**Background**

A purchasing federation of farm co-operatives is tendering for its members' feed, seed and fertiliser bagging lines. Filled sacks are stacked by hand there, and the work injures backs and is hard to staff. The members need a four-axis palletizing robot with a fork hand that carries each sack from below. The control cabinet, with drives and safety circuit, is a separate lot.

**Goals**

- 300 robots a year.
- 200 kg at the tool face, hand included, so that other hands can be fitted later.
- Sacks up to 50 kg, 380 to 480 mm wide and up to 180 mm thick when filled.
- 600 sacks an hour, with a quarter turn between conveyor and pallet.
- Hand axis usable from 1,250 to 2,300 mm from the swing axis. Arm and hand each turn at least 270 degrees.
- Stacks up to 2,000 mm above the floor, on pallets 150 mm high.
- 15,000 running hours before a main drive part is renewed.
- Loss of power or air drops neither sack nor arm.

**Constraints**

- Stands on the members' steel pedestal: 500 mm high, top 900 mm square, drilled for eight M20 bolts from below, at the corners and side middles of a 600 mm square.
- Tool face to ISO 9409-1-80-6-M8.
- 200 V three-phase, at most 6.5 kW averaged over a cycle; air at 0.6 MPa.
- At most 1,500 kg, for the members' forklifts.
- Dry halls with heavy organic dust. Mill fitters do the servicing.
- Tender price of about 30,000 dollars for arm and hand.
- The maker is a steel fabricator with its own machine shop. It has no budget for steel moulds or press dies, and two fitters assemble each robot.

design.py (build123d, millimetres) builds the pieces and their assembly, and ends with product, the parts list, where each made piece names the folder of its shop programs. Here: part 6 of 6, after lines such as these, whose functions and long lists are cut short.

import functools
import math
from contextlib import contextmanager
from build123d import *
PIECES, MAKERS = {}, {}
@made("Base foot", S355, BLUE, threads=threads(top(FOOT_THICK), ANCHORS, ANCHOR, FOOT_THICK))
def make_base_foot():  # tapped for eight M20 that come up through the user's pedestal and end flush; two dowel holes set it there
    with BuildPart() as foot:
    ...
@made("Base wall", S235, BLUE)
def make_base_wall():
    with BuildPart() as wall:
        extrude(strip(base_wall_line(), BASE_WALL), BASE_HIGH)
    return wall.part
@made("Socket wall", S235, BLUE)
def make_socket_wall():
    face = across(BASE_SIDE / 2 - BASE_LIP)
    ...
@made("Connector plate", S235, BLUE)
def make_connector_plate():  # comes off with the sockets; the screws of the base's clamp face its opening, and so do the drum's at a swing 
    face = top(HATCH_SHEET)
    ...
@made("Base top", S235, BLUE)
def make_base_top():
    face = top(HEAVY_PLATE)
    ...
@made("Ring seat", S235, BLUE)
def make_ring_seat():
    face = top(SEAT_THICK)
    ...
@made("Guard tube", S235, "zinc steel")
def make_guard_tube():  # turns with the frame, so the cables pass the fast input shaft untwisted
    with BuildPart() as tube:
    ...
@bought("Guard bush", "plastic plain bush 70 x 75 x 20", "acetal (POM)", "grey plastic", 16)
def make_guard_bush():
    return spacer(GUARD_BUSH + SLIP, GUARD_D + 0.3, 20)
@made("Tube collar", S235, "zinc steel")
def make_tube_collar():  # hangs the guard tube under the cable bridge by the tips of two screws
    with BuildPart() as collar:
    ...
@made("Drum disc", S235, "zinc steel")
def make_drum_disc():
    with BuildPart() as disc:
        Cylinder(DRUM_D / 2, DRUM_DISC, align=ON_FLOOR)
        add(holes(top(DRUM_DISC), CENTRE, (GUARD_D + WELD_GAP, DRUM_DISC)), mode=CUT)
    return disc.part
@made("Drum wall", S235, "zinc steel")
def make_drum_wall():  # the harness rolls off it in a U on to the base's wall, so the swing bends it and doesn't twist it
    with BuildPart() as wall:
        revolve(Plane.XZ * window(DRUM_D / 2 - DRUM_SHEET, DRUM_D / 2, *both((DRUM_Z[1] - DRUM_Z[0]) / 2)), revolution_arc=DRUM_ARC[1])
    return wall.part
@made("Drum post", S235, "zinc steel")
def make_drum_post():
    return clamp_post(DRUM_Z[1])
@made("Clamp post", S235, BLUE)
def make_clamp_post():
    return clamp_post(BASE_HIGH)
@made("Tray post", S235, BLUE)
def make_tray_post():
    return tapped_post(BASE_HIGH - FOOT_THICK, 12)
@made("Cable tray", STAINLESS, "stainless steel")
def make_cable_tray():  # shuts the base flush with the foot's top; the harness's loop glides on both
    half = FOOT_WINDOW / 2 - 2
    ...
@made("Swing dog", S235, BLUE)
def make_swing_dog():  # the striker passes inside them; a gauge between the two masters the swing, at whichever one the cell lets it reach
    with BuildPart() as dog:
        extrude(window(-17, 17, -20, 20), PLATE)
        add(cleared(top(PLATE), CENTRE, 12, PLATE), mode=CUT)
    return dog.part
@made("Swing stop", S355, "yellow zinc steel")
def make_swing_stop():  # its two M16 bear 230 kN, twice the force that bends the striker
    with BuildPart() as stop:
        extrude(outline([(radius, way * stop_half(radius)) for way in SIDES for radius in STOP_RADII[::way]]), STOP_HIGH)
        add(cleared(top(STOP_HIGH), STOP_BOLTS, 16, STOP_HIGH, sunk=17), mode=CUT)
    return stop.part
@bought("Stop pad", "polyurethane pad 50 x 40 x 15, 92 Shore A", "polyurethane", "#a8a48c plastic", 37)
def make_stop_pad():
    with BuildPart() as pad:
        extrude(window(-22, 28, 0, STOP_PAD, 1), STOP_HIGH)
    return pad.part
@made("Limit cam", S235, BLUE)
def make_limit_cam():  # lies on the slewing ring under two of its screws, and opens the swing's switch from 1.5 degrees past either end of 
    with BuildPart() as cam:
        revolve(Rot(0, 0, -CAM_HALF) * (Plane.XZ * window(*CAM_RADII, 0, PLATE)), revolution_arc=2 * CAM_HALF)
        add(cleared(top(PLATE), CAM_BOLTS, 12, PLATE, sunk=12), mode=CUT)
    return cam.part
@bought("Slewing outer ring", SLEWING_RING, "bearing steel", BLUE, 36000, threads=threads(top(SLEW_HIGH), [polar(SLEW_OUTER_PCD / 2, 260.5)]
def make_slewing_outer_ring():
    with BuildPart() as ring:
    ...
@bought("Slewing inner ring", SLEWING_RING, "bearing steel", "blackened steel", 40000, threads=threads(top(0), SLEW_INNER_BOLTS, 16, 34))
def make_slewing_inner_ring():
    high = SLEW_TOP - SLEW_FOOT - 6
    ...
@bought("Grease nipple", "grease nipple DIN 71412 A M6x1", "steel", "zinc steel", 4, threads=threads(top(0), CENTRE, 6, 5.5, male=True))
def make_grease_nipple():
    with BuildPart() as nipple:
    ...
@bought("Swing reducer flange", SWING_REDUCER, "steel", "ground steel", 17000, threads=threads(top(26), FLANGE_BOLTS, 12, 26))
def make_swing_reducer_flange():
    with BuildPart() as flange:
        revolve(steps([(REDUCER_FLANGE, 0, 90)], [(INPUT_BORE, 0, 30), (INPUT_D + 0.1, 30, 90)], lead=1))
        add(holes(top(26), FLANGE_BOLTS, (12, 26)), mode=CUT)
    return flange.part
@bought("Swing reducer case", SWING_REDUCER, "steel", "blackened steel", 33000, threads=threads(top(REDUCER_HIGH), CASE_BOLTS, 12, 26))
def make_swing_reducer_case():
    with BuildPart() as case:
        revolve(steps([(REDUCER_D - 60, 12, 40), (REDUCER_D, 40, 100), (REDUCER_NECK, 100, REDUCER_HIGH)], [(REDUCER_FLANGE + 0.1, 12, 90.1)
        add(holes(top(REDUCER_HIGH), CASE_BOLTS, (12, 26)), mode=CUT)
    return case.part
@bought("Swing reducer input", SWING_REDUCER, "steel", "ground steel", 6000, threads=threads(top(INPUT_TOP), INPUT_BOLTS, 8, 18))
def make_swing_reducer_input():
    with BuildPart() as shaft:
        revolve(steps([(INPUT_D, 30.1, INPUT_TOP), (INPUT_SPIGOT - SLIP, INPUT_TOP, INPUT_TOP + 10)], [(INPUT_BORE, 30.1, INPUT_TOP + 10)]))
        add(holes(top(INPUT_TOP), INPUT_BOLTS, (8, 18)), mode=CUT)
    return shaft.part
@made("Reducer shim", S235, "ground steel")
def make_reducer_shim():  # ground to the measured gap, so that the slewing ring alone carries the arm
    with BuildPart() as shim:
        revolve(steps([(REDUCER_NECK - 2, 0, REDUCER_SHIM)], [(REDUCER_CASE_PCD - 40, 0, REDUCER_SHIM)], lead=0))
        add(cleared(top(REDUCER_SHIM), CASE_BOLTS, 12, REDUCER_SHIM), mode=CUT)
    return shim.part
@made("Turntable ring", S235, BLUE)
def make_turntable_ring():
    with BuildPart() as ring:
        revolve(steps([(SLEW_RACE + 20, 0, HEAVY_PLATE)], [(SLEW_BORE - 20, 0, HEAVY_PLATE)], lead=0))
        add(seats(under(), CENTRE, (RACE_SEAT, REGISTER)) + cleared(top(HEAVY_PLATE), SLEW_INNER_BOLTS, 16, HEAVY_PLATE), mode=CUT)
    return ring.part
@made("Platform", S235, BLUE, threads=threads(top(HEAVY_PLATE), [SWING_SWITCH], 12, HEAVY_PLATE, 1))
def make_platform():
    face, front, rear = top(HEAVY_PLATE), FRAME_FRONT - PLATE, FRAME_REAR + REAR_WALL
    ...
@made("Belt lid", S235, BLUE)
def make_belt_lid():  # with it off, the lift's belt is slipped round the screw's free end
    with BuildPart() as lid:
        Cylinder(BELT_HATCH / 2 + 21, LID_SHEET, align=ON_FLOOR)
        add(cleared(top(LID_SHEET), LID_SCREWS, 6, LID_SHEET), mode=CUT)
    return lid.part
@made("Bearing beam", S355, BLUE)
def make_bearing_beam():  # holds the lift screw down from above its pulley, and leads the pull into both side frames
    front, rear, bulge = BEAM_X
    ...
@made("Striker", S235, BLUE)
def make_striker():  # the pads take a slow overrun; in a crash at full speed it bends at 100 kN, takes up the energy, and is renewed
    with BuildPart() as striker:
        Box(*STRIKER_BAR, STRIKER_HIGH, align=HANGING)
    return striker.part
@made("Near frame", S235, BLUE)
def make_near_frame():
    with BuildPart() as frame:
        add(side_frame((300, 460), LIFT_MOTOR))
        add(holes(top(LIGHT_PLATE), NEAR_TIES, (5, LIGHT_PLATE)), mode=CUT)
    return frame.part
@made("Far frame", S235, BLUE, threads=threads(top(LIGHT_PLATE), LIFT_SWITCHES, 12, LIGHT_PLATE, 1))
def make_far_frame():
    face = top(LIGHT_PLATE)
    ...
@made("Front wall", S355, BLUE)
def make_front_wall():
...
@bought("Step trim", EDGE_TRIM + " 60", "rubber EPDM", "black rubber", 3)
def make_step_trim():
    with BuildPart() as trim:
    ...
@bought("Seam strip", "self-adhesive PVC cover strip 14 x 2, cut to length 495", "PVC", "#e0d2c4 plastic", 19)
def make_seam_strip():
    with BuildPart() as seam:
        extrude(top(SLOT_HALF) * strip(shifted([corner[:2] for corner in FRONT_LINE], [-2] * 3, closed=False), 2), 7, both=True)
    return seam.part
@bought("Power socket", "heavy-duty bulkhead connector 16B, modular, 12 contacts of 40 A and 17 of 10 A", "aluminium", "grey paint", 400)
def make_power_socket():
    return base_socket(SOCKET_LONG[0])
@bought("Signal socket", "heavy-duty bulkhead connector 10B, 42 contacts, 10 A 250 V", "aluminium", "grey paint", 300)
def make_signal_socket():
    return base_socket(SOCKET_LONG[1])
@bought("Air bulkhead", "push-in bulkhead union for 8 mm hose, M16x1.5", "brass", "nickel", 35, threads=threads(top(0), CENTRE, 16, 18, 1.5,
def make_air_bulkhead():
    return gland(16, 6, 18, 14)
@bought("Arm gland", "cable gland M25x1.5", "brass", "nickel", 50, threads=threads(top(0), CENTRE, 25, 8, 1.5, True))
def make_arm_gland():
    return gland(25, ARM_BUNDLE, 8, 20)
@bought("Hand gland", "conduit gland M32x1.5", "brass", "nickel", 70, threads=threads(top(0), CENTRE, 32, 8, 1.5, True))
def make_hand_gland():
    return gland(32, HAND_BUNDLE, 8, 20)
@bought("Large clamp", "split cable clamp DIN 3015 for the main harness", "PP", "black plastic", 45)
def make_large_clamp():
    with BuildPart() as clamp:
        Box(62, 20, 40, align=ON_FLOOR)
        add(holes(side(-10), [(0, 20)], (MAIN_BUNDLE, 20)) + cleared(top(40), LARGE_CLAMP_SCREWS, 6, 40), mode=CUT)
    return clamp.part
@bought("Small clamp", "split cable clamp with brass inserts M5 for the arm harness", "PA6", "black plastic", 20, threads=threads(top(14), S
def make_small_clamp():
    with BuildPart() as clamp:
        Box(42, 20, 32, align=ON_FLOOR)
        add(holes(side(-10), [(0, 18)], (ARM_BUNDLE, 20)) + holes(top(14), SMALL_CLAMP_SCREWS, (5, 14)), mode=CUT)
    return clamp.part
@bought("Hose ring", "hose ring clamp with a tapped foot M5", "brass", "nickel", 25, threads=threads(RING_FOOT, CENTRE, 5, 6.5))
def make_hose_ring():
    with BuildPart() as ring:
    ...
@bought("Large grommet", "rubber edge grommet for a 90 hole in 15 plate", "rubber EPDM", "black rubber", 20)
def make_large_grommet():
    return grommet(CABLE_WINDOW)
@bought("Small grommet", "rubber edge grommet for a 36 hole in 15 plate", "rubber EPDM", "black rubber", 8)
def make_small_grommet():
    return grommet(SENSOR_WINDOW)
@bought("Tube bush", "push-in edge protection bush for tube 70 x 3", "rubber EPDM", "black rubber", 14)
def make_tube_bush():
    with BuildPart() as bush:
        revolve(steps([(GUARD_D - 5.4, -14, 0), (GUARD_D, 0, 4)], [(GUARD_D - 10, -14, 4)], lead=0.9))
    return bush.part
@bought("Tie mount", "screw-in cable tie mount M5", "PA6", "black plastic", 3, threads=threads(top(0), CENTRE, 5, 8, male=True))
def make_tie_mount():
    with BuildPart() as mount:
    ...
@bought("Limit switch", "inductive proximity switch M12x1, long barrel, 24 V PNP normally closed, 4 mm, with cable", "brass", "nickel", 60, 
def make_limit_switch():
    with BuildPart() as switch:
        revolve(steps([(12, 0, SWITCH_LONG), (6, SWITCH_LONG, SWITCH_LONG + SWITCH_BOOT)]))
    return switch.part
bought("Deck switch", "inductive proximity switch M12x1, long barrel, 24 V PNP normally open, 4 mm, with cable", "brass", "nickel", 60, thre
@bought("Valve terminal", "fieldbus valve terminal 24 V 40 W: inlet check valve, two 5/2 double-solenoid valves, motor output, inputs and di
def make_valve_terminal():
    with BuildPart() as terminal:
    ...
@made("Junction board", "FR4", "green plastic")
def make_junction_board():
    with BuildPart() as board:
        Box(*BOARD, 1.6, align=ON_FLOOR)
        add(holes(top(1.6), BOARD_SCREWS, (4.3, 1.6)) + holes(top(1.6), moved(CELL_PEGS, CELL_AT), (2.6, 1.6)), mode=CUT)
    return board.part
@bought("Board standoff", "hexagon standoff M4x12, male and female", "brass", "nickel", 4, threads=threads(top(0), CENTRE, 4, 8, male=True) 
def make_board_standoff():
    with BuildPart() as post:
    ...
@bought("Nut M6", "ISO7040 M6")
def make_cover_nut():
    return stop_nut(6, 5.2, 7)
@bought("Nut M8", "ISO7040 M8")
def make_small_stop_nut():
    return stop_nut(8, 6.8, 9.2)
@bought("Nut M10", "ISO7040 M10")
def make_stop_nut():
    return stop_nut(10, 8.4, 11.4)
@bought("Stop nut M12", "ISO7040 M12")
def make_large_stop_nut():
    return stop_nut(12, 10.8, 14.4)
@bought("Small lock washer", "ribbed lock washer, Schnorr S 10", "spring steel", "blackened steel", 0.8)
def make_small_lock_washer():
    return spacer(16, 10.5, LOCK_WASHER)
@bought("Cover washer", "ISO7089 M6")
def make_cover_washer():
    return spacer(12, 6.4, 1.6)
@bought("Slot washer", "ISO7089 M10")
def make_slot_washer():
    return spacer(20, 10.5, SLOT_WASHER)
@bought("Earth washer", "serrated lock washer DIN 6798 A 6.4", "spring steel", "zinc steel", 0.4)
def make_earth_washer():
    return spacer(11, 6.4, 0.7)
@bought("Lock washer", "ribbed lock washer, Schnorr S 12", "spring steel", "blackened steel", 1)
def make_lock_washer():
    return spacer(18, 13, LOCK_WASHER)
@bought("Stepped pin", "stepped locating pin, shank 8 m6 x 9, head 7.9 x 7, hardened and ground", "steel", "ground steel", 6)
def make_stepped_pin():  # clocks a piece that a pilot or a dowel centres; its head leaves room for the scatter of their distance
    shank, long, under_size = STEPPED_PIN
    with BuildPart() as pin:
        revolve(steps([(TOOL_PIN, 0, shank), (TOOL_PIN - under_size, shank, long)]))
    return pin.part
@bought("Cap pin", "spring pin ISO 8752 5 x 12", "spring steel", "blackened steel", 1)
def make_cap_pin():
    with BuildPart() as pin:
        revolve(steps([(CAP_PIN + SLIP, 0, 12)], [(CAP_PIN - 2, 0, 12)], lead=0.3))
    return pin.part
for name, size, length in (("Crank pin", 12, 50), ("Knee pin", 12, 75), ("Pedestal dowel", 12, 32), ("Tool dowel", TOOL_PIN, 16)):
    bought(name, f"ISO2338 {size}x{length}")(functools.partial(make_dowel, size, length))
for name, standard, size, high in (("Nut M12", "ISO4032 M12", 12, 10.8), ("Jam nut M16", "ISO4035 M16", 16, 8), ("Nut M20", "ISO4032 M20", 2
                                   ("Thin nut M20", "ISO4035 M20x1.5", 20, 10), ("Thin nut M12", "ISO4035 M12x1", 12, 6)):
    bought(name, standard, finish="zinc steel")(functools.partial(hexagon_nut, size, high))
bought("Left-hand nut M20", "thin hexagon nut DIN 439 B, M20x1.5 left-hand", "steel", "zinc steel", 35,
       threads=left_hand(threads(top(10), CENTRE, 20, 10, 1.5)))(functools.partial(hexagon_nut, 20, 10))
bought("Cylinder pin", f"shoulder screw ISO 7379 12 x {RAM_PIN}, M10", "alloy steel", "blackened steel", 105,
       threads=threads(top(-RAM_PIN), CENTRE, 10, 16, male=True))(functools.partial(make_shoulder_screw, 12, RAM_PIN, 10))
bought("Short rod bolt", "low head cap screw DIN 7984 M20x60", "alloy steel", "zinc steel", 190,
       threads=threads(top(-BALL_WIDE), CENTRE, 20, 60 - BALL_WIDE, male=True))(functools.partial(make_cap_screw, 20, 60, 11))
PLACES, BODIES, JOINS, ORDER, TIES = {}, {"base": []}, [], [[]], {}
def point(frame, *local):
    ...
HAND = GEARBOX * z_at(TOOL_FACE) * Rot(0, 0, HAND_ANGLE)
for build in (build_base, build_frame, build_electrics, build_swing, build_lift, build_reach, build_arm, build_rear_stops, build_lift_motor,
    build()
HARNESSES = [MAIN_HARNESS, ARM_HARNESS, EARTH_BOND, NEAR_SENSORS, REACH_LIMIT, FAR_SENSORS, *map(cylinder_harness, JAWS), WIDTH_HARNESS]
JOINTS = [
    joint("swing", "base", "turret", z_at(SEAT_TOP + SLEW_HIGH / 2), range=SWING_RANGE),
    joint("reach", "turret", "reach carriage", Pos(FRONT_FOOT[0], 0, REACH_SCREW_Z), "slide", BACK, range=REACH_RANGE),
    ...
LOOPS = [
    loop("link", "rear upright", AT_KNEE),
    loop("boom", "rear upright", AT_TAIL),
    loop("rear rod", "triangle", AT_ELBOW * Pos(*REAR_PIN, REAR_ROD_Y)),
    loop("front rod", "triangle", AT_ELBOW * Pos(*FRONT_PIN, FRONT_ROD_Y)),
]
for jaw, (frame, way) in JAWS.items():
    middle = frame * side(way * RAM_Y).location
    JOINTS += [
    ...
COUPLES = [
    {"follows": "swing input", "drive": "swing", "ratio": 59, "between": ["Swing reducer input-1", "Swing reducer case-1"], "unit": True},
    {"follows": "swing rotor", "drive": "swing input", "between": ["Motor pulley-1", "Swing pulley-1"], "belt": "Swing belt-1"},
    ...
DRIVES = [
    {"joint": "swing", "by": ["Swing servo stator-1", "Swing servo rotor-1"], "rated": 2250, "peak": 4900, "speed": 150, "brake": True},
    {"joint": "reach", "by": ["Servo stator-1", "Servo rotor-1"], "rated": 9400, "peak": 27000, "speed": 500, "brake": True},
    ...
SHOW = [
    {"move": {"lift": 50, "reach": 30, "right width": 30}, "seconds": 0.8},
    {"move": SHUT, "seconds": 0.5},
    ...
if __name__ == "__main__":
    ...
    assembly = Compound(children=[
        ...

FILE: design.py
        *[at * MAKERS["Cap screw M4x10"]() for at in PLACES["Cap screw M4x10"]],  # Cap screw M4x10
        *[at * MAKERS["Signal socket"]() for at in PLACES["Signal socket"]],  # Signal socket
        *[at * MAKERS["Air bulkhead"]() for at in PLACES["Air bulkhead"]],  # Air bulkhead
        *[at * MAKERS["Earth washer"]() for at in PLACES["Earth washer"]],  # Earth washer
        *[at * MAKERS["Cap screw M6x10"]() for at in PLACES["Cap screw M6x10"]],  # Cap screw M6x10
        *[at * MAKERS["Reducer shim"]() for at in PLACES["Reducer shim"]],  # Reducer shim
        *[at * MAKERS["Platform"]() for at in PLACES["Platform"]],  # Platform
        *[at * MAKERS["Turntable ring"]() for at in PLACES["Turntable ring"]],  # Turntable ring
        *[at * MAKERS["Striker"]() for at in PLACES["Striker"]],  # Striker
        *[at * MAKERS["Screw post"]() for at in PLACES["Screw post"]],  # Screw post
        *[at * MAKERS["Near frame"]() for at in PLACES["Near frame"]],  # Near frame
        *[at * MAKERS["Far frame"]() for at in PLACES["Far frame"]],  # Far frame
        *[at * MAKERS["Bearing beam"]() for at in PLACES["Bearing beam"]],  # Bearing beam
        *[at * MAKERS["Front wall"]() for at in PLACES["Front wall"]],  # Front wall
        *[at * MAKERS["Jack block"]() for at in PLACES["Jack block"]],  # Jack block
        *[at * MAKERS["Wall flange"]() for at in PLACES["Wall flange"]],  # Wall flange
        *[at * MAKERS["Near rail bed"]() for at in PLACES["Near rail bed"]],  # Near rail bed
        *[at * MAKERS["Far rail bed"]() for at in PLACES["Far rail bed"]],  # Far rail bed
        *[at * MAKERS["Long post"]() for at in PLACES["Long post"]],  # Long post
        *[at * MAKERS["Hexagon bolt M12x45"]() for at in PLACES["Hexagon bolt M12x45"]],  # Hexagon bolt M12x45
        *[at * MAKERS["Cap screw M16x50"]() for at in PLACES["Cap screw M16x50"]],  # Cap screw M16x50
        *[at * MAKERS["Limit switch"]() for at in PLACES["Limit switch"]],  # Limit switch
        *[at * MAKERS["Thin nut M12"]() for at in PLACES["Thin nut M12"]],  # Thin nut M12
        *[at * MAKERS["Rear wall"]() for at in PLACES["Rear wall"]],  # Rear wall
        *[at * MAKERS["Short post"]() for at in PLACES["Short post"]],  # Short post
        *[at * MAKERS["Rear cover post"]() for at in PLACES["Rear cover post"]],  # Rear cover post
        *[at * MAKERS["Pedestal dowel"]() for at in PLACES["Pedestal dowel"]],  # Pedestal dowel
        *[at * MAKERS["Cap screw M12x30"]() for at in PLACES["Cap screw M12x30"]],  # Cap screw M12x30
        *[at * MAKERS["Board standoff"]() for at in PLACES["Board standoff"]],  # Board standoff
        *[at * MAKERS["Junction board"]() for at in PLACES["Junction board"]],  # Junction board
        *[at * MAKERS["Cap screw M4x8"]() for at in PLACES["Cap screw M4x8"]],  # Cap screw M4x8
        *[at * MAKERS["Arm gland"]() for at in PLACES["Arm gland"]],  # Arm gland
        *[at * MAKERS["Large grommet"]() for at in PLACES["Large grommet"]],  # Large grommet
        *[at * MAKERS["Small grommet"]() for at in PLACES["Small grommet"]],  # Small grommet
        *[at * MAKERS["Tie mount"]() for at in PLACES["Tie mount"]],  # Tie mount
        *[at * MAKERS["Swing pulley"]() for at in PLACES["Swing pulley"]],  # Swing pulley
        *[at * MAKERS["Cap screw M8x50"]() for at in PLACES["Cap screw M8x50"]],  # Cap screw M8x50
        *[at * MAKERS["Motor post"]() for at in PLACES["Motor post"]],  # Motor post
        *[at * MAKERS["Slot washer"]() for at in PLACES["Slot washer"]],  # Slot washer
        *[at * MAKERS["Motor plate"]() for at in PLACES["Motor plate"]],  # Motor plate
        *[at * MAKERS["Swing servo stator"]() for at in PLACES["Swing servo stator"]],  # Swing servo stator
        *[at * MAKERS["Swing servo rotor"]() for at in PLACES["Swing servo rotor"]],  # Swing servo rotor
        *[at * MAKERS["Motor key"]() for at in PLACES["Motor key"]],  # Motor key
        *[at * MAKERS["Motor pulley"]() for at in PLACES["Motor pulley"]],  # Motor pulley
        *[at * MAKERS["Set screw M6x10"]() for at in PLACES["Set screw M6x10"]],  # Set screw M6x10
        *[at * MAKERS["Cap screw M10x110"]() for at in PLACES["Cap screw M10x110"]],  # Cap screw M10x110
        *[at * MAKERS["Swing belt"]() for at in PLACES["Swing belt"]],  # Swing belt
        *[at * MAKERS["Set screw M8x20"]() for at in PLACES["Set screw M8x20"]],  # Set screw M8x20
        *[at * MAKERS["Guard tube"]() for at in PLACES["Guard tube"]],  # Guard tube
        *[at * MAKERS["Drum disc"]() for at in PLACES["Drum disc"]],  # Drum disc
        *[at * MAKERS["Drum wall"]() for at in PLACES["Drum wall"]],  # Drum wall
        *[at * MAKERS["Drum post"]() for at in PLACES["Drum post"]],  # Drum post
        *[at * MAKERS["Tube bush"]() for at in PLACES["Tube bush"]],  # Tube bush
        *[at * MAKERS["Tube collar"]() for at in PLACES["Tube collar"]],  # Tube collar
        *[at * MAKERS["Cap screw M8x16"]() for at in PLACES["Cap screw M8x16"]],  # Cap screw M8x16
        *[at * MAKERS["Cable bridge"]() for at in PLACES["Cable bridge"]],  # Cable bridge
        *[at * MAKERS["Cap screw M8x30"]() for at in PLACES["Cap screw M8x30"]],  # Cap screw M8x30
        *[at * MAKERS["Cap screw M8x35"]() for at in PLACES["Cap screw M8x35"]],  # Cap screw M8x35
        *[at * MAKERS["Buffer"]() for at in PLACES["Buffer"]],  # Buffer
        *[at * MAKERS["Thrust outer ring"]() for at in PLACES["Thrust outer ring"]],  # Thrust outer ring
        *[at * MAKERS["Thrust inner rings"]() for at in PLACES["Thrust inner rings"]],  # Thrust inner rings
        *[at * MAKERS["Thrust seal"]() for at in PLACES["Thrust seal"]],  # Thrust seal
        *[at * MAKERS["Cap screw M8x45"]() for at in PLACES["Cap screw M8x45"]],  # Cap screw M8x45
        *[at * MAKERS["Column"]() for at in PLACES["Column"]],  # Column
        *[at * MAKERS["Lift rail"]() for at in PLACES["Lift rail"]],  # Lift rail
        *[at * MAKERS["Guide block"]() for at in PLACES["Guide block"]],  # Guide block
        *[at * MAKERS["Friction shim"]() for at in PLACES["Friction shim"]],  # Friction shim
        *[at * MAKERS["Nut block"]() for at in PLACES["Nut block"]],  # Nut block
        *[at * MAKERS["Lift web"]() for at in PLACES["Lift web"]],  # Lift web
        *[at * MAKERS["Pivot hub"]() for at in PLACES["Pivot hub"]],  # Pivot hub
        *[at * MAKERS["Taper outer ring"]() for at in PLACES["Taper outer ring"]],  # Taper outer ring
        *[at * MAKERS["Taper inner ring"]() for at in PLACES["Taper inner ring"]],  # Taper inner ring
        *[at * MAKERS["Shaft seal"]() for at in PLACES["Shaft seal"]],  # Shaft seal
        *[at * MAKERS["Pivot spacer"]() for at in PLACES["Pivot spacer"]],  # Pivot spacer
        *[at * MAKERS["Lift plate"]() for at in PLACES["Lift plate"]],  # Lift plate
        *[at * MAKERS["Cap screw M16x40"]() for at in PLACES["Cap screw M16x40"]],  # Cap screw M16x40
        *[at * MAKERS["Cap screw M8x25"]() for at in PLACES["Cap screw M8x25"]],  # Cap screw M8x25
        *[at * MAKERS["Lift cam"]() for at in PLACES["Lift cam"]],  # Lift cam
        *[at * MAKERS["Lift screw"]() for at in PLACES["Lift screw"]],  # Lift screw
        *[at * MAKERS["Lift nut"]() for at in PLACES["Lift nut"]],  # Lift nut
        *[at * MAKERS["Column head"]() for at in PLACES["Column head"]],  # Column head
        *[at * MAKERS["Short buffer"]() for at in PLACES["Short buffer"]],  # Short buffer
        *[at * MAKERS["Cap screw M8x20"]() for at in PLACES["Cap screw M8x20"]],  # Cap screw M8x20
        *[at * MAKERS["Floating outer ring"]() for at in PLACES["Floating outer ring"]],  # Floating outer ring
        *[at * MAKERS["Floating inner ring"]() for at in PLACES["Floating inner ring"]],  # Floating inner ring
        *[at * MAKERS["Brake spacer"]() for at in PLACES["Brake spacer"]],  # Brake spacer
        *[at * MAKERS["Screw key"]() for at in PLACES["Screw key"]],  # Screw key
        *[at * MAKERS["Brake body"]() for at in PLACES["Brake body"]],  # Brake body
        *[at * MAKERS["Brake disc"]() for at in PLACES["Brake disc"]],  # Brake disc
        *[at * MAKERS["Cap screw M8x65"]() for at in PLACES["Cap screw M8x65"]],  # Cap screw M8x65
        *[at * MAKERS["Brake washer"]() for at in PLACES["Brake washer"]],  # Brake washer
        *[at * MAKERS["Small lock washer"]() for at in PLACES["Small lock washer"]],  # Small lock washer
        *[at * MAKERS["Cap screw M10x25"]() for at in PLACES["Cap screw M10x25"]],  # Cap screw M10x25
        *[at * MAKERS["Screw pulley"]() for at in PLACES["Screw pulley"]],  # Screw pulley
        *[at * MAKERS["Lock nut"]() for at in PLACES["Lock nut"]],  # Lock nut
        *[at * MAKERS["Deck switch"]() for at in PLACES["Deck switch"]],  # Deck switch
        *[at * MAKERS["Reach rail"]() for at in PLACES["Reach rail"]],  # Reach rail
        *[at * MAKERS["Deck"]() for at in PLACES["Deck"]],  # Deck
        *[at * MAKERS["Nut bracket"]() for at in PLACES["Nut bracket"]],  # Nut bracket
        *[at * MAKERS["Reach nut"]() for at in PLACES["Reach nut"]],  # Reach nut
        *[at * MAKERS["Reach screw"]() for at in PLACES["Reach screw"]],  # Reach screw
        *[at * MAKERS["Support outer ring"]() for at in PLACES["Support outer ring"]],  # Support outer ring
        *[at * MAKERS["Support inner rings"]() for at in PLACES["Support inner rings"]],  # Support inner rings
        *[at * MAKERS["Reach sleeve"]() for at in PLACES["Reach sleeve"]],  # Reach sleeve
        *[at * MAKERS["Motor spacer"]() for at in PLACES["Motor spacer"]],  # Motor spacer
        *[at * MAKERS["Servo stator"]() for at in PLACES["Servo stator"]],  # Servo stator
        *[at * MAKERS["Servo rotor"]() for at in PLACES["Servo rotor"]],  # Servo rotor
        *[at * MAKERS["Cap screw M10x40"]() for at in PLACES["Cap screw M10x40"]],  # Cap screw M10x40
        *[at * MAKERS["Screw belt"]() for at in PLACES["Screw belt"]],  # Screw belt
        *[at * MAKERS["Front box"]() for at in PLACES["Front box"]],  # Front box
        *[at * MAKERS["Foot cheek"]() for at in PLACES["Foot cheek"]],  # Foot cheek
        *[at * MAKERS["Elbow cheek"]() for at in PLACES["Elbow cheek"]],  # Elbow cheek
        *[at * MAKERS["Small clamp"]() for at in PLACES["Small clamp"]],  # Small clamp
        *[at * MAKERS["Cap screw M5x16"]() for at in PLACES["Cap screw M5x16"]],  # Cap screw M5x16
        *[at * MAKERS["Link web"]() for at in PLACES["Link web"]],  # Link web
        *[at * MAKERS["Pivot shaft"]() for at in PLACES["Pivot shaft"]],  # Pivot shaft
        *[at * MAKERS["Cap pin"]() for at in PLACES["Cap pin"]],  # Cap pin
        *[at * MAKERS["Trunnion"]() for at in PLACES["Trunnion"]],  # Trunnion
        *[at * MAKERS["Lock washer"]() for at in PLACES["Lock washer"]],  # Lock washer
        *[at * MAKERS["Cap screw M12x60"]() for at in PLACES["Cap screw M12x60"]],  # Cap screw M12x60
        *[at * MAKERS["Pedestal"]() for at in PLACES["Pedestal"]],  # Pedestal
        *[at * MAKERS["Setting disc"]() for at in PLACES["Setting disc"]],  # Setting disc
        *[at * MAKERS["Cap screw M12x140"]() for at in PLACES["Cap screw M12x140"]],  # Cap screw M12x140
        *[at * MAKERS["Set screw M16x25"]() for at in PLACES["Set screw M16x25"]],  # Set screw M16x25
        *[at * MAKERS["Jam nut M16"]() for at in PLACES["Jam nut M16"]],  # Jam nut M16
        *[at * MAKERS["Rear box"]() for at in PLACES["Rear box"]],  # Rear box
        *[at * MAKERS["Tail cheek"]() for at in PLACES["Tail cheek"]],  # Tail cheek
        *[at * MAKERS["Leg"]() for at in PLACES["Leg"]],  # Leg
        *[at * MAKERS["Leg wedge"]() for at in PLACES["Leg wedge"]],  # Leg wedge
        *[at * MAKERS["Leg boss"]() for at in PLACES["Leg boss"]],  # Leg boss
        *[at * MAKERS["Pivot cap"]() for at in PLACES["Pivot cap"]],  # Pivot cap
        *[at * MAKERS["Boom far side"]() for at in PLACES["Boom far side"]],  # Boom far side
        *[at * MAKERS["Boom top"]() for at in PLACES["Boom top"]],  # Boom top
        *[at * MAKERS["Boom bottom"]() for at in PLACES["Boom bottom"]],  # Boom bottom
        *[at * MAKERS["Boom end"]() for at in PLACES["Boom end"]],  # Boom end
        *[at * MAKERS["Boom near side"]() for at in PLACES["Boom near side"]],  # Boom near side
        *[at * MAKERS["Wrist hub"]() for at in PLACES["Wrist hub"]],  # Wrist hub
        *[at * MAKERS["Wrist spacer"]() for at in PLACES["Wrist spacer"]],  # Wrist spacer
        *[at * MAKERS["Elbow stub"]() for at in PLACES["Elbow stub"]],  # Elbow stub
        *[at * MAKERS["Stop bar"]() for at in PLACES["Stop bar"]],  # Stop bar
        *[at * MAKERS["Lift servo stator"]() for at in PLACES["Lift servo stator"]],  # Lift servo stator
        *[at * MAKERS["Lift servo rotor"]() for at in PLACES["Lift servo rotor"]],  # Lift servo rotor
        *[at * MAKERS["Belt lid"]() for at in PLACES["Belt lid"]],  # Belt lid
        *[at * MAKERS["Button screw M6x12"]() for at in PLACES["Button screw M6x12"]],  # Button screw M6x12
        *[at * MAKERS["Wrist housing"]() for at in PLACES["Wrist housing"]],  # Wrist housing
        *[at * MAKERS["Hose ring"]() for at in PLACES["Hose ring"]],  # Hose ring
        *[at * MAKERS["Button screw M5x20"]() for at in PLACES["Button screw M5x20"]],  # Button screw M5x20
        *[at * MAKERS["Hand reducer case"]() for at in PLACES["Hand reducer case"]],  # Hand reducer case
        *[at * MAKERS["Hand reducer output"]() for at in PLACES["Hand reducer output"]],  # Hand reducer output
        *[at * MAKERS["Hand reducer input"]() for at in PLACES["Hand reducer input"]],  # Hand reducer input
        *[at * MAKERS["Hand servo stator"]() for at in PLACES["Hand servo stator"]],  # Hand servo stator
        *[at * MAKERS["Hand servo rotor"]() for at in PLACES["Hand servo rotor"]],  # Hand servo rotor
        *[at * MAKERS["Cap screw M6x20"]() for at in PLACES["Cap screw M6x20"]],  # Cap screw M6x20
        *[at * MAKERS["Cap screw M6x30"]() for at in PLACES["Cap screw M6x30"]],  # Cap screw M6x30
        *[at * MAKERS["Zero block"]() for at in PLACES["Zero block"]],  # Zero block
        *[at * MAKERS["Cap screw M6x25"]() for at in PLACES["Cap screw M6x25"]],  # Cap screw M6x25
        *[at * MAKERS["Tool dowel"]() for at in PLACES["Tool dowel"]],  # Tool dowel
        *[at * MAKERS["Stepped pin"]() for at in PLACES["Stepped pin"]],  # Stepped pin
        *[at * MAKERS["Tool flange"]() for at in PLACES["Tool flange"]],  # Tool flange
        *[at * MAKERS["Wrist shaft"]() for at in PLACES["Wrist shaft"]],  # Wrist shaft
        *[at * MAKERS["Wrist cap"]() for at in PLACES["Wrist cap"]],  # Wrist cap
        *[at * MAKERS["Bearing cup"]() for at in PLACES["Bearing cup"]],  # Bearing cup
        *[at * MAKERS["Cup outer ring"]() for at in PLACES["Cup outer ring"]],  # Cup outer ring
        *[at * MAKERS["Cup inner ring"]() for at in PLACES["Cup inner ring"]],  # Cup inner ring
        *[at * MAKERS["Cup spacer"]() for at in PLACES["Cup spacer"]],  # Cup spacer
        *[at * MAKERS["Stub washer"]() for at in PLACES["Stub washer"]],  # Stub washer
        *[at * MAKERS["Front rod"]() for at in PLACES["Front rod"]],  # Front rod
        *[at * MAKERS["Rod sleeve"]() for at in PLACES["Rod sleeve"]],  # Rod sleeve
        *[at * MAKERS["Left-hand sleeve"]() for at in PLACES["Left-hand sleeve"]],  # Left-hand sleeve
        *[at * MAKERS["Left-hand rod end"]() for at in PLACES["Left-hand rod end"]],  # Left-hand rod end
        *[at * MAKERS["Left-hand rod end ball"]() for at in PLACES["Left-hand rod end ball"]],  # Left-hand rod end ball
        *[at * MAKERS["Left-hand nut M20"]() for at in PLACES["Left-hand nut M20"]],  # Left-hand nut M20
        *[at * MAKERS["Long rod pin"]() for at in PLACES["Long rod pin"]],  # Long rod pin
        *[at * MAKERS["Pin washer"]() for at in PLACES["Pin washer"]],  # Pin washer
        *[at * MAKERS["Yoke stud"]() for at in PLACES["Yoke stud"]],  # Yoke stud
        *[at * MAKERS["Thin nut M20"]() for at in PLACES["Thin nut M20"]],  # Thin nut M20
        *[at * MAKERS["Yoke"]() for at in PLACES["Yoke"]],  # Yoke
        *[at * MAKERS["Yoke bush"]() for at in PLACES["Yoke bush"]],  # Yoke bush
        *[at * MAKERS["Yoke pin"]() for at in PLACES["Yoke pin"]],  # Yoke pin
        *[at * MAKERS["Yoke washer"]() for at in PLACES["Yoke washer"]],  # Yoke washer
        *[at * MAKERS["Cap screw M12x75"]() for at in PLACES["Cap screw M12x75"]],  # Cap screw M12x75
        *[at * MAKERS["Stop nut M12"]() for at in PLACES["Stop nut M12"]],  # Stop nut M12
        *[at * MAKERS["Rear rod"]() for at in PLACES["Rear rod"]],  # Rear rod
        *[at * MAKERS["Rod adjuster"]() for at in PLACES["Rod adjuster"]],  # Rod adjuster
        *[at * MAKERS["Coupling nut"]() for at in PLACES["Coupling nut"]],  # Coupling nut
        *[at * MAKERS["Rod end"]() for at in PLACES["Rod end"]],  # Rod end
        *[at * MAKERS["Rod end ball"]() for at in PLACES["Rod end ball"]],  # Rod end ball
        *[at * MAKERS["Post pin"]() for at in PLACES["Post pin"]],  # Post pin
        *[at * MAKERS["Rod post"]() for at in PLACES["Rod post"]],  # Rod post
        *[at * MAKERS["Nut M20"]() for at in PLACES["Nut M20"]],  # Nut M20
        *[at * MAKERS["Short standoff"]() for at in PLACES["Short standoff"]],  # Short standoff
        *[at * MAKERS["Triangular plate"]() for at in PLACES["Triangular plate"]],  # Triangular plate
        *[at * MAKERS["Short rod bolt"]() for at in PLACES["Short rod bolt"]],  # Short rod bolt
        *[at * MAKERS["Centring ring"]() for at in PLACES["Centring ring"]],  # Centring ring
        *[at * MAKERS["Adapter plate"]() for at in PLACES["Adapter plate"]],  # Adapter plate
        *[at * MAKERS["Top plate"]() for at in PLACES["Top plate"]],  # Top plate
        *[at * MAKERS["Guide rod"]() for at in PLACES["Guide rod"]],  # Guide rod
        *[at * MAKERS["Rod block"]() for at in PLACES["Rod block"]],  # Rod block
        *[at * MAKERS["Slider"]() for at in PLACES["Slider"]],  # Slider
        *[at * MAKERS["Slider bush"]() for at in PLACES["Slider bush"]],  # Slider bush
        *[at * MAKERS["Width screw"]() for at in PLACES["Width screw"]],  # Width screw
        *[at * MAKERS["Width nut"]() for at in PLACES["Width nut"]],  # Width nut
        *[at * MAKERS["Thrust washer"]() for at in PLACES["Thrust washer"]],  # Thrust washer
        *[at * MAKERS["Screw block"]() for at in PLACES["Screw block"]],  # Screw block
        *[at * MAKERS["Screw bush"]() for at in PLACES["Screw bush"]],  # Screw bush
        *[at * MAKERS["Width motor"]() for at in PLACES["Width motor"]],  # Width motor
        *[at * MAKERS["Width motor shaft"]() for at in PLACES["Width motor shaft"]],  # Width motor shaft
        *[at * MAKERS["Cap screw M5x35"]() for at in PLACES["Cap screw M5x35"]],  # Cap screw M5x35
        *[at * MAKERS["Valve terminal"]() for at in PLACES["Valve terminal"]],  # Valve terminal
        *[at * MAKERS["Cap screw M5x45"]() for at in PLACES["Cap screw M5x45"]],  # Cap screw M5x45
        *[at * MAKERS["Hand gland"]() for at in PLACES["Hand gland"]],  # Hand gland
        *[at * MAKERS["Hose post"]() for at in PLACES["Hose post"]],  # Hose post
        *[at * MAKERS["Carrier"]() for at in PLACES["Carrier"]],  # Carrier
        *[at * MAKERS["Cylinder bracket"]() for at in PLACES["Cylinder bracket"]],  # Cylinder bracket
        *[at * MAKERS["Cylinder body"]() for at in PLACES["Cylinder body"]],  # Cylinder body
        *[at * MAKERS["Cylinder rod"]() for at in PLACES["Cylinder rod"]],  # Cylinder rod
        *[at * MAKERS["Knee pin"]() for at in PLACES["Knee pin"]],  # Knee pin
        *[at * MAKERS["Toggle link"]() for at in PLACES["Toggle link"]],  # Toggle link
        *[at * MAKERS["Link bush"]() for at in PLACES["Link bush"]],  # Link bush
        *[at * MAKERS["Crank"]() for at in PLACES["Crank"]],  # Crank
        *[at * MAKERS["Locking bush"]() for at in PLACES["Locking bush"]],  # Locking bush
        *[at * MAKERS["Crank pin"]() for at in PLACES["Crank pin"]],  # Crank pin
        *[at * MAKERS["Cylinder pin"]() for at in PLACES["Cylinder pin"]],  # Cylinder pin
        *[at * MAKERS["Nut M10"]() for at in PLACES["Nut M10"]],  # Nut M10
        *[at * MAKERS["Cap screw M6x18"]() for at in PLACES["Cap screw M6x18"]],  # Cap screw M6x18
        *[at * MAKERS["Oval housing"]() for at in PLACES["Oval housing"]],  # Oval housing
        *[at * MAKERS["Oval inner ring"]() for at in PLACES["Oval inner ring"]],  # Oval inner ring
        *[at * MAKERS["Nut M8"]() for at in PLACES["Nut M8"]],  # Nut M8
        *[at * MAKERS["Jaw shaft"]() for at in PLACES["Jaw shaft"]],  # Jaw shaft
        *[at * MAKERS["Jaw lever"]() for at in PLACES["Jaw lever"]],  # Jaw lever
        *[at * MAKERS["Tine bar"]() for at in PLACES["Tine bar"]],  # Tine bar
        *[at * MAKERS["Jaw plate"]() for at in PLACES["Jaw plate"]],  # Jaw plate
        *[at * MAKERS["Button screw M6x16"]() for at in PLACES["Button screw M6x16"]],  # Button screw M6x16
        *[at * MAKERS["Tine"]() for at in PLACES["Tine"]],  # Tine
        *[at * MAKERS["Nut M12"]() for at in PLACES["Nut M12"]],  # Nut M12
        *[at * MAKERS["Cap screw M10x50"]() for at in PLACES["Cap screw M10x50"]],  # Cap screw M10x50
        *[at * MAKERS["Cable tray"]() for at in PLACES["Cable tray"]],  # Cable tray
        *[at * MAKERS["Near cover"]() for at in PLACES["Near cover"]],  # Near cover
        *[at * MAKERS["Side grille"]() for at in PLACES["Side grille"]],  # Side grille
        *[at * MAKERS["Upper trim"]() for at in PLACES["Upper trim"]],  # Upper trim
        *[at * MAKERS["Lower trim"]() for at in PLACES["Lower trim"]],  # Lower trim
        *[at * MAKERS["Step trim"]() for at in PLACES["Step trim"]],  # Step trim
        *[at * MAKERS["Cover tab"]() for at in PLACES["Cover tab"]],  # Cover tab
        *[at * MAKERS["Nut M6"]() for at in PLACES["Nut M6"]],  # Nut M6
        *[at * MAKERS["Skirt clip"]() for at in PLACES["Skirt clip"]],  # Skirt clip
        *[at * MAKERS["Cover washer"]() for at in PLACES["Cover washer"]],  # Cover washer
        *[at * MAKERS["Button screw M6x20"]() for at in PLACES["Button screw M6x20"]],  # Button screw M6x20
        *[at * MAKERS["Far cover"]() for at in PLACES["Far cover"]],  # Far cover
        *[at * MAKERS["Far trim"]() for at in PLACES["Far trim"]],  # Far trim
        *[at * MAKERS["Front panel"]() for at in PLACES["Front panel"]],  # Front panel
        *[at * MAKERS["Front grille"]() for at in PLACES["Front grille"]],  # Front grille
        *[at * MAKERS["Front clip"]() for at in PLACES["Front clip"]],  # Front clip
        *[at * MAKERS["Rear panel"]() for at in PLACES["Rear panel"]],  # Rear panel
        *[at * MAKERS["Seam strip"]() for at in PLACES["Seam strip"]],  # Seam strip
    ])
    product = {
        "name": "Pantograph palletizing robot with fork hand",
        "yearly": 300,
        "pieces": PIECES,
        "bodies": BODIES,
        "joins": JOINS,
        "joints": JOINTS,
        "loops": LOOPS,
        "couples": COUPLES,
        "bends": [["Hose post-1", "Boom bottom-1"]],
        "drives": DRIVES,
        "tools": [{"on": "Tool flange-1", "at": point(HAND), "payload_kg": 150}],  # the arm's 200 kg less the hand; these forks are for sacks to 50 kg
        "order": ORDER[0],
        "harnesses": HARNESSES,
        "show": SHOW,
        "stands": False,
        "mounted": ["Base foot-1"],
        "spec": {"grams": 1200000, "volts": 200, "watts": 6500, "mates": [["Tool flange-1", "PCD 80"]]},  # 1150 kg and the hand; the supply is three-phase
    }
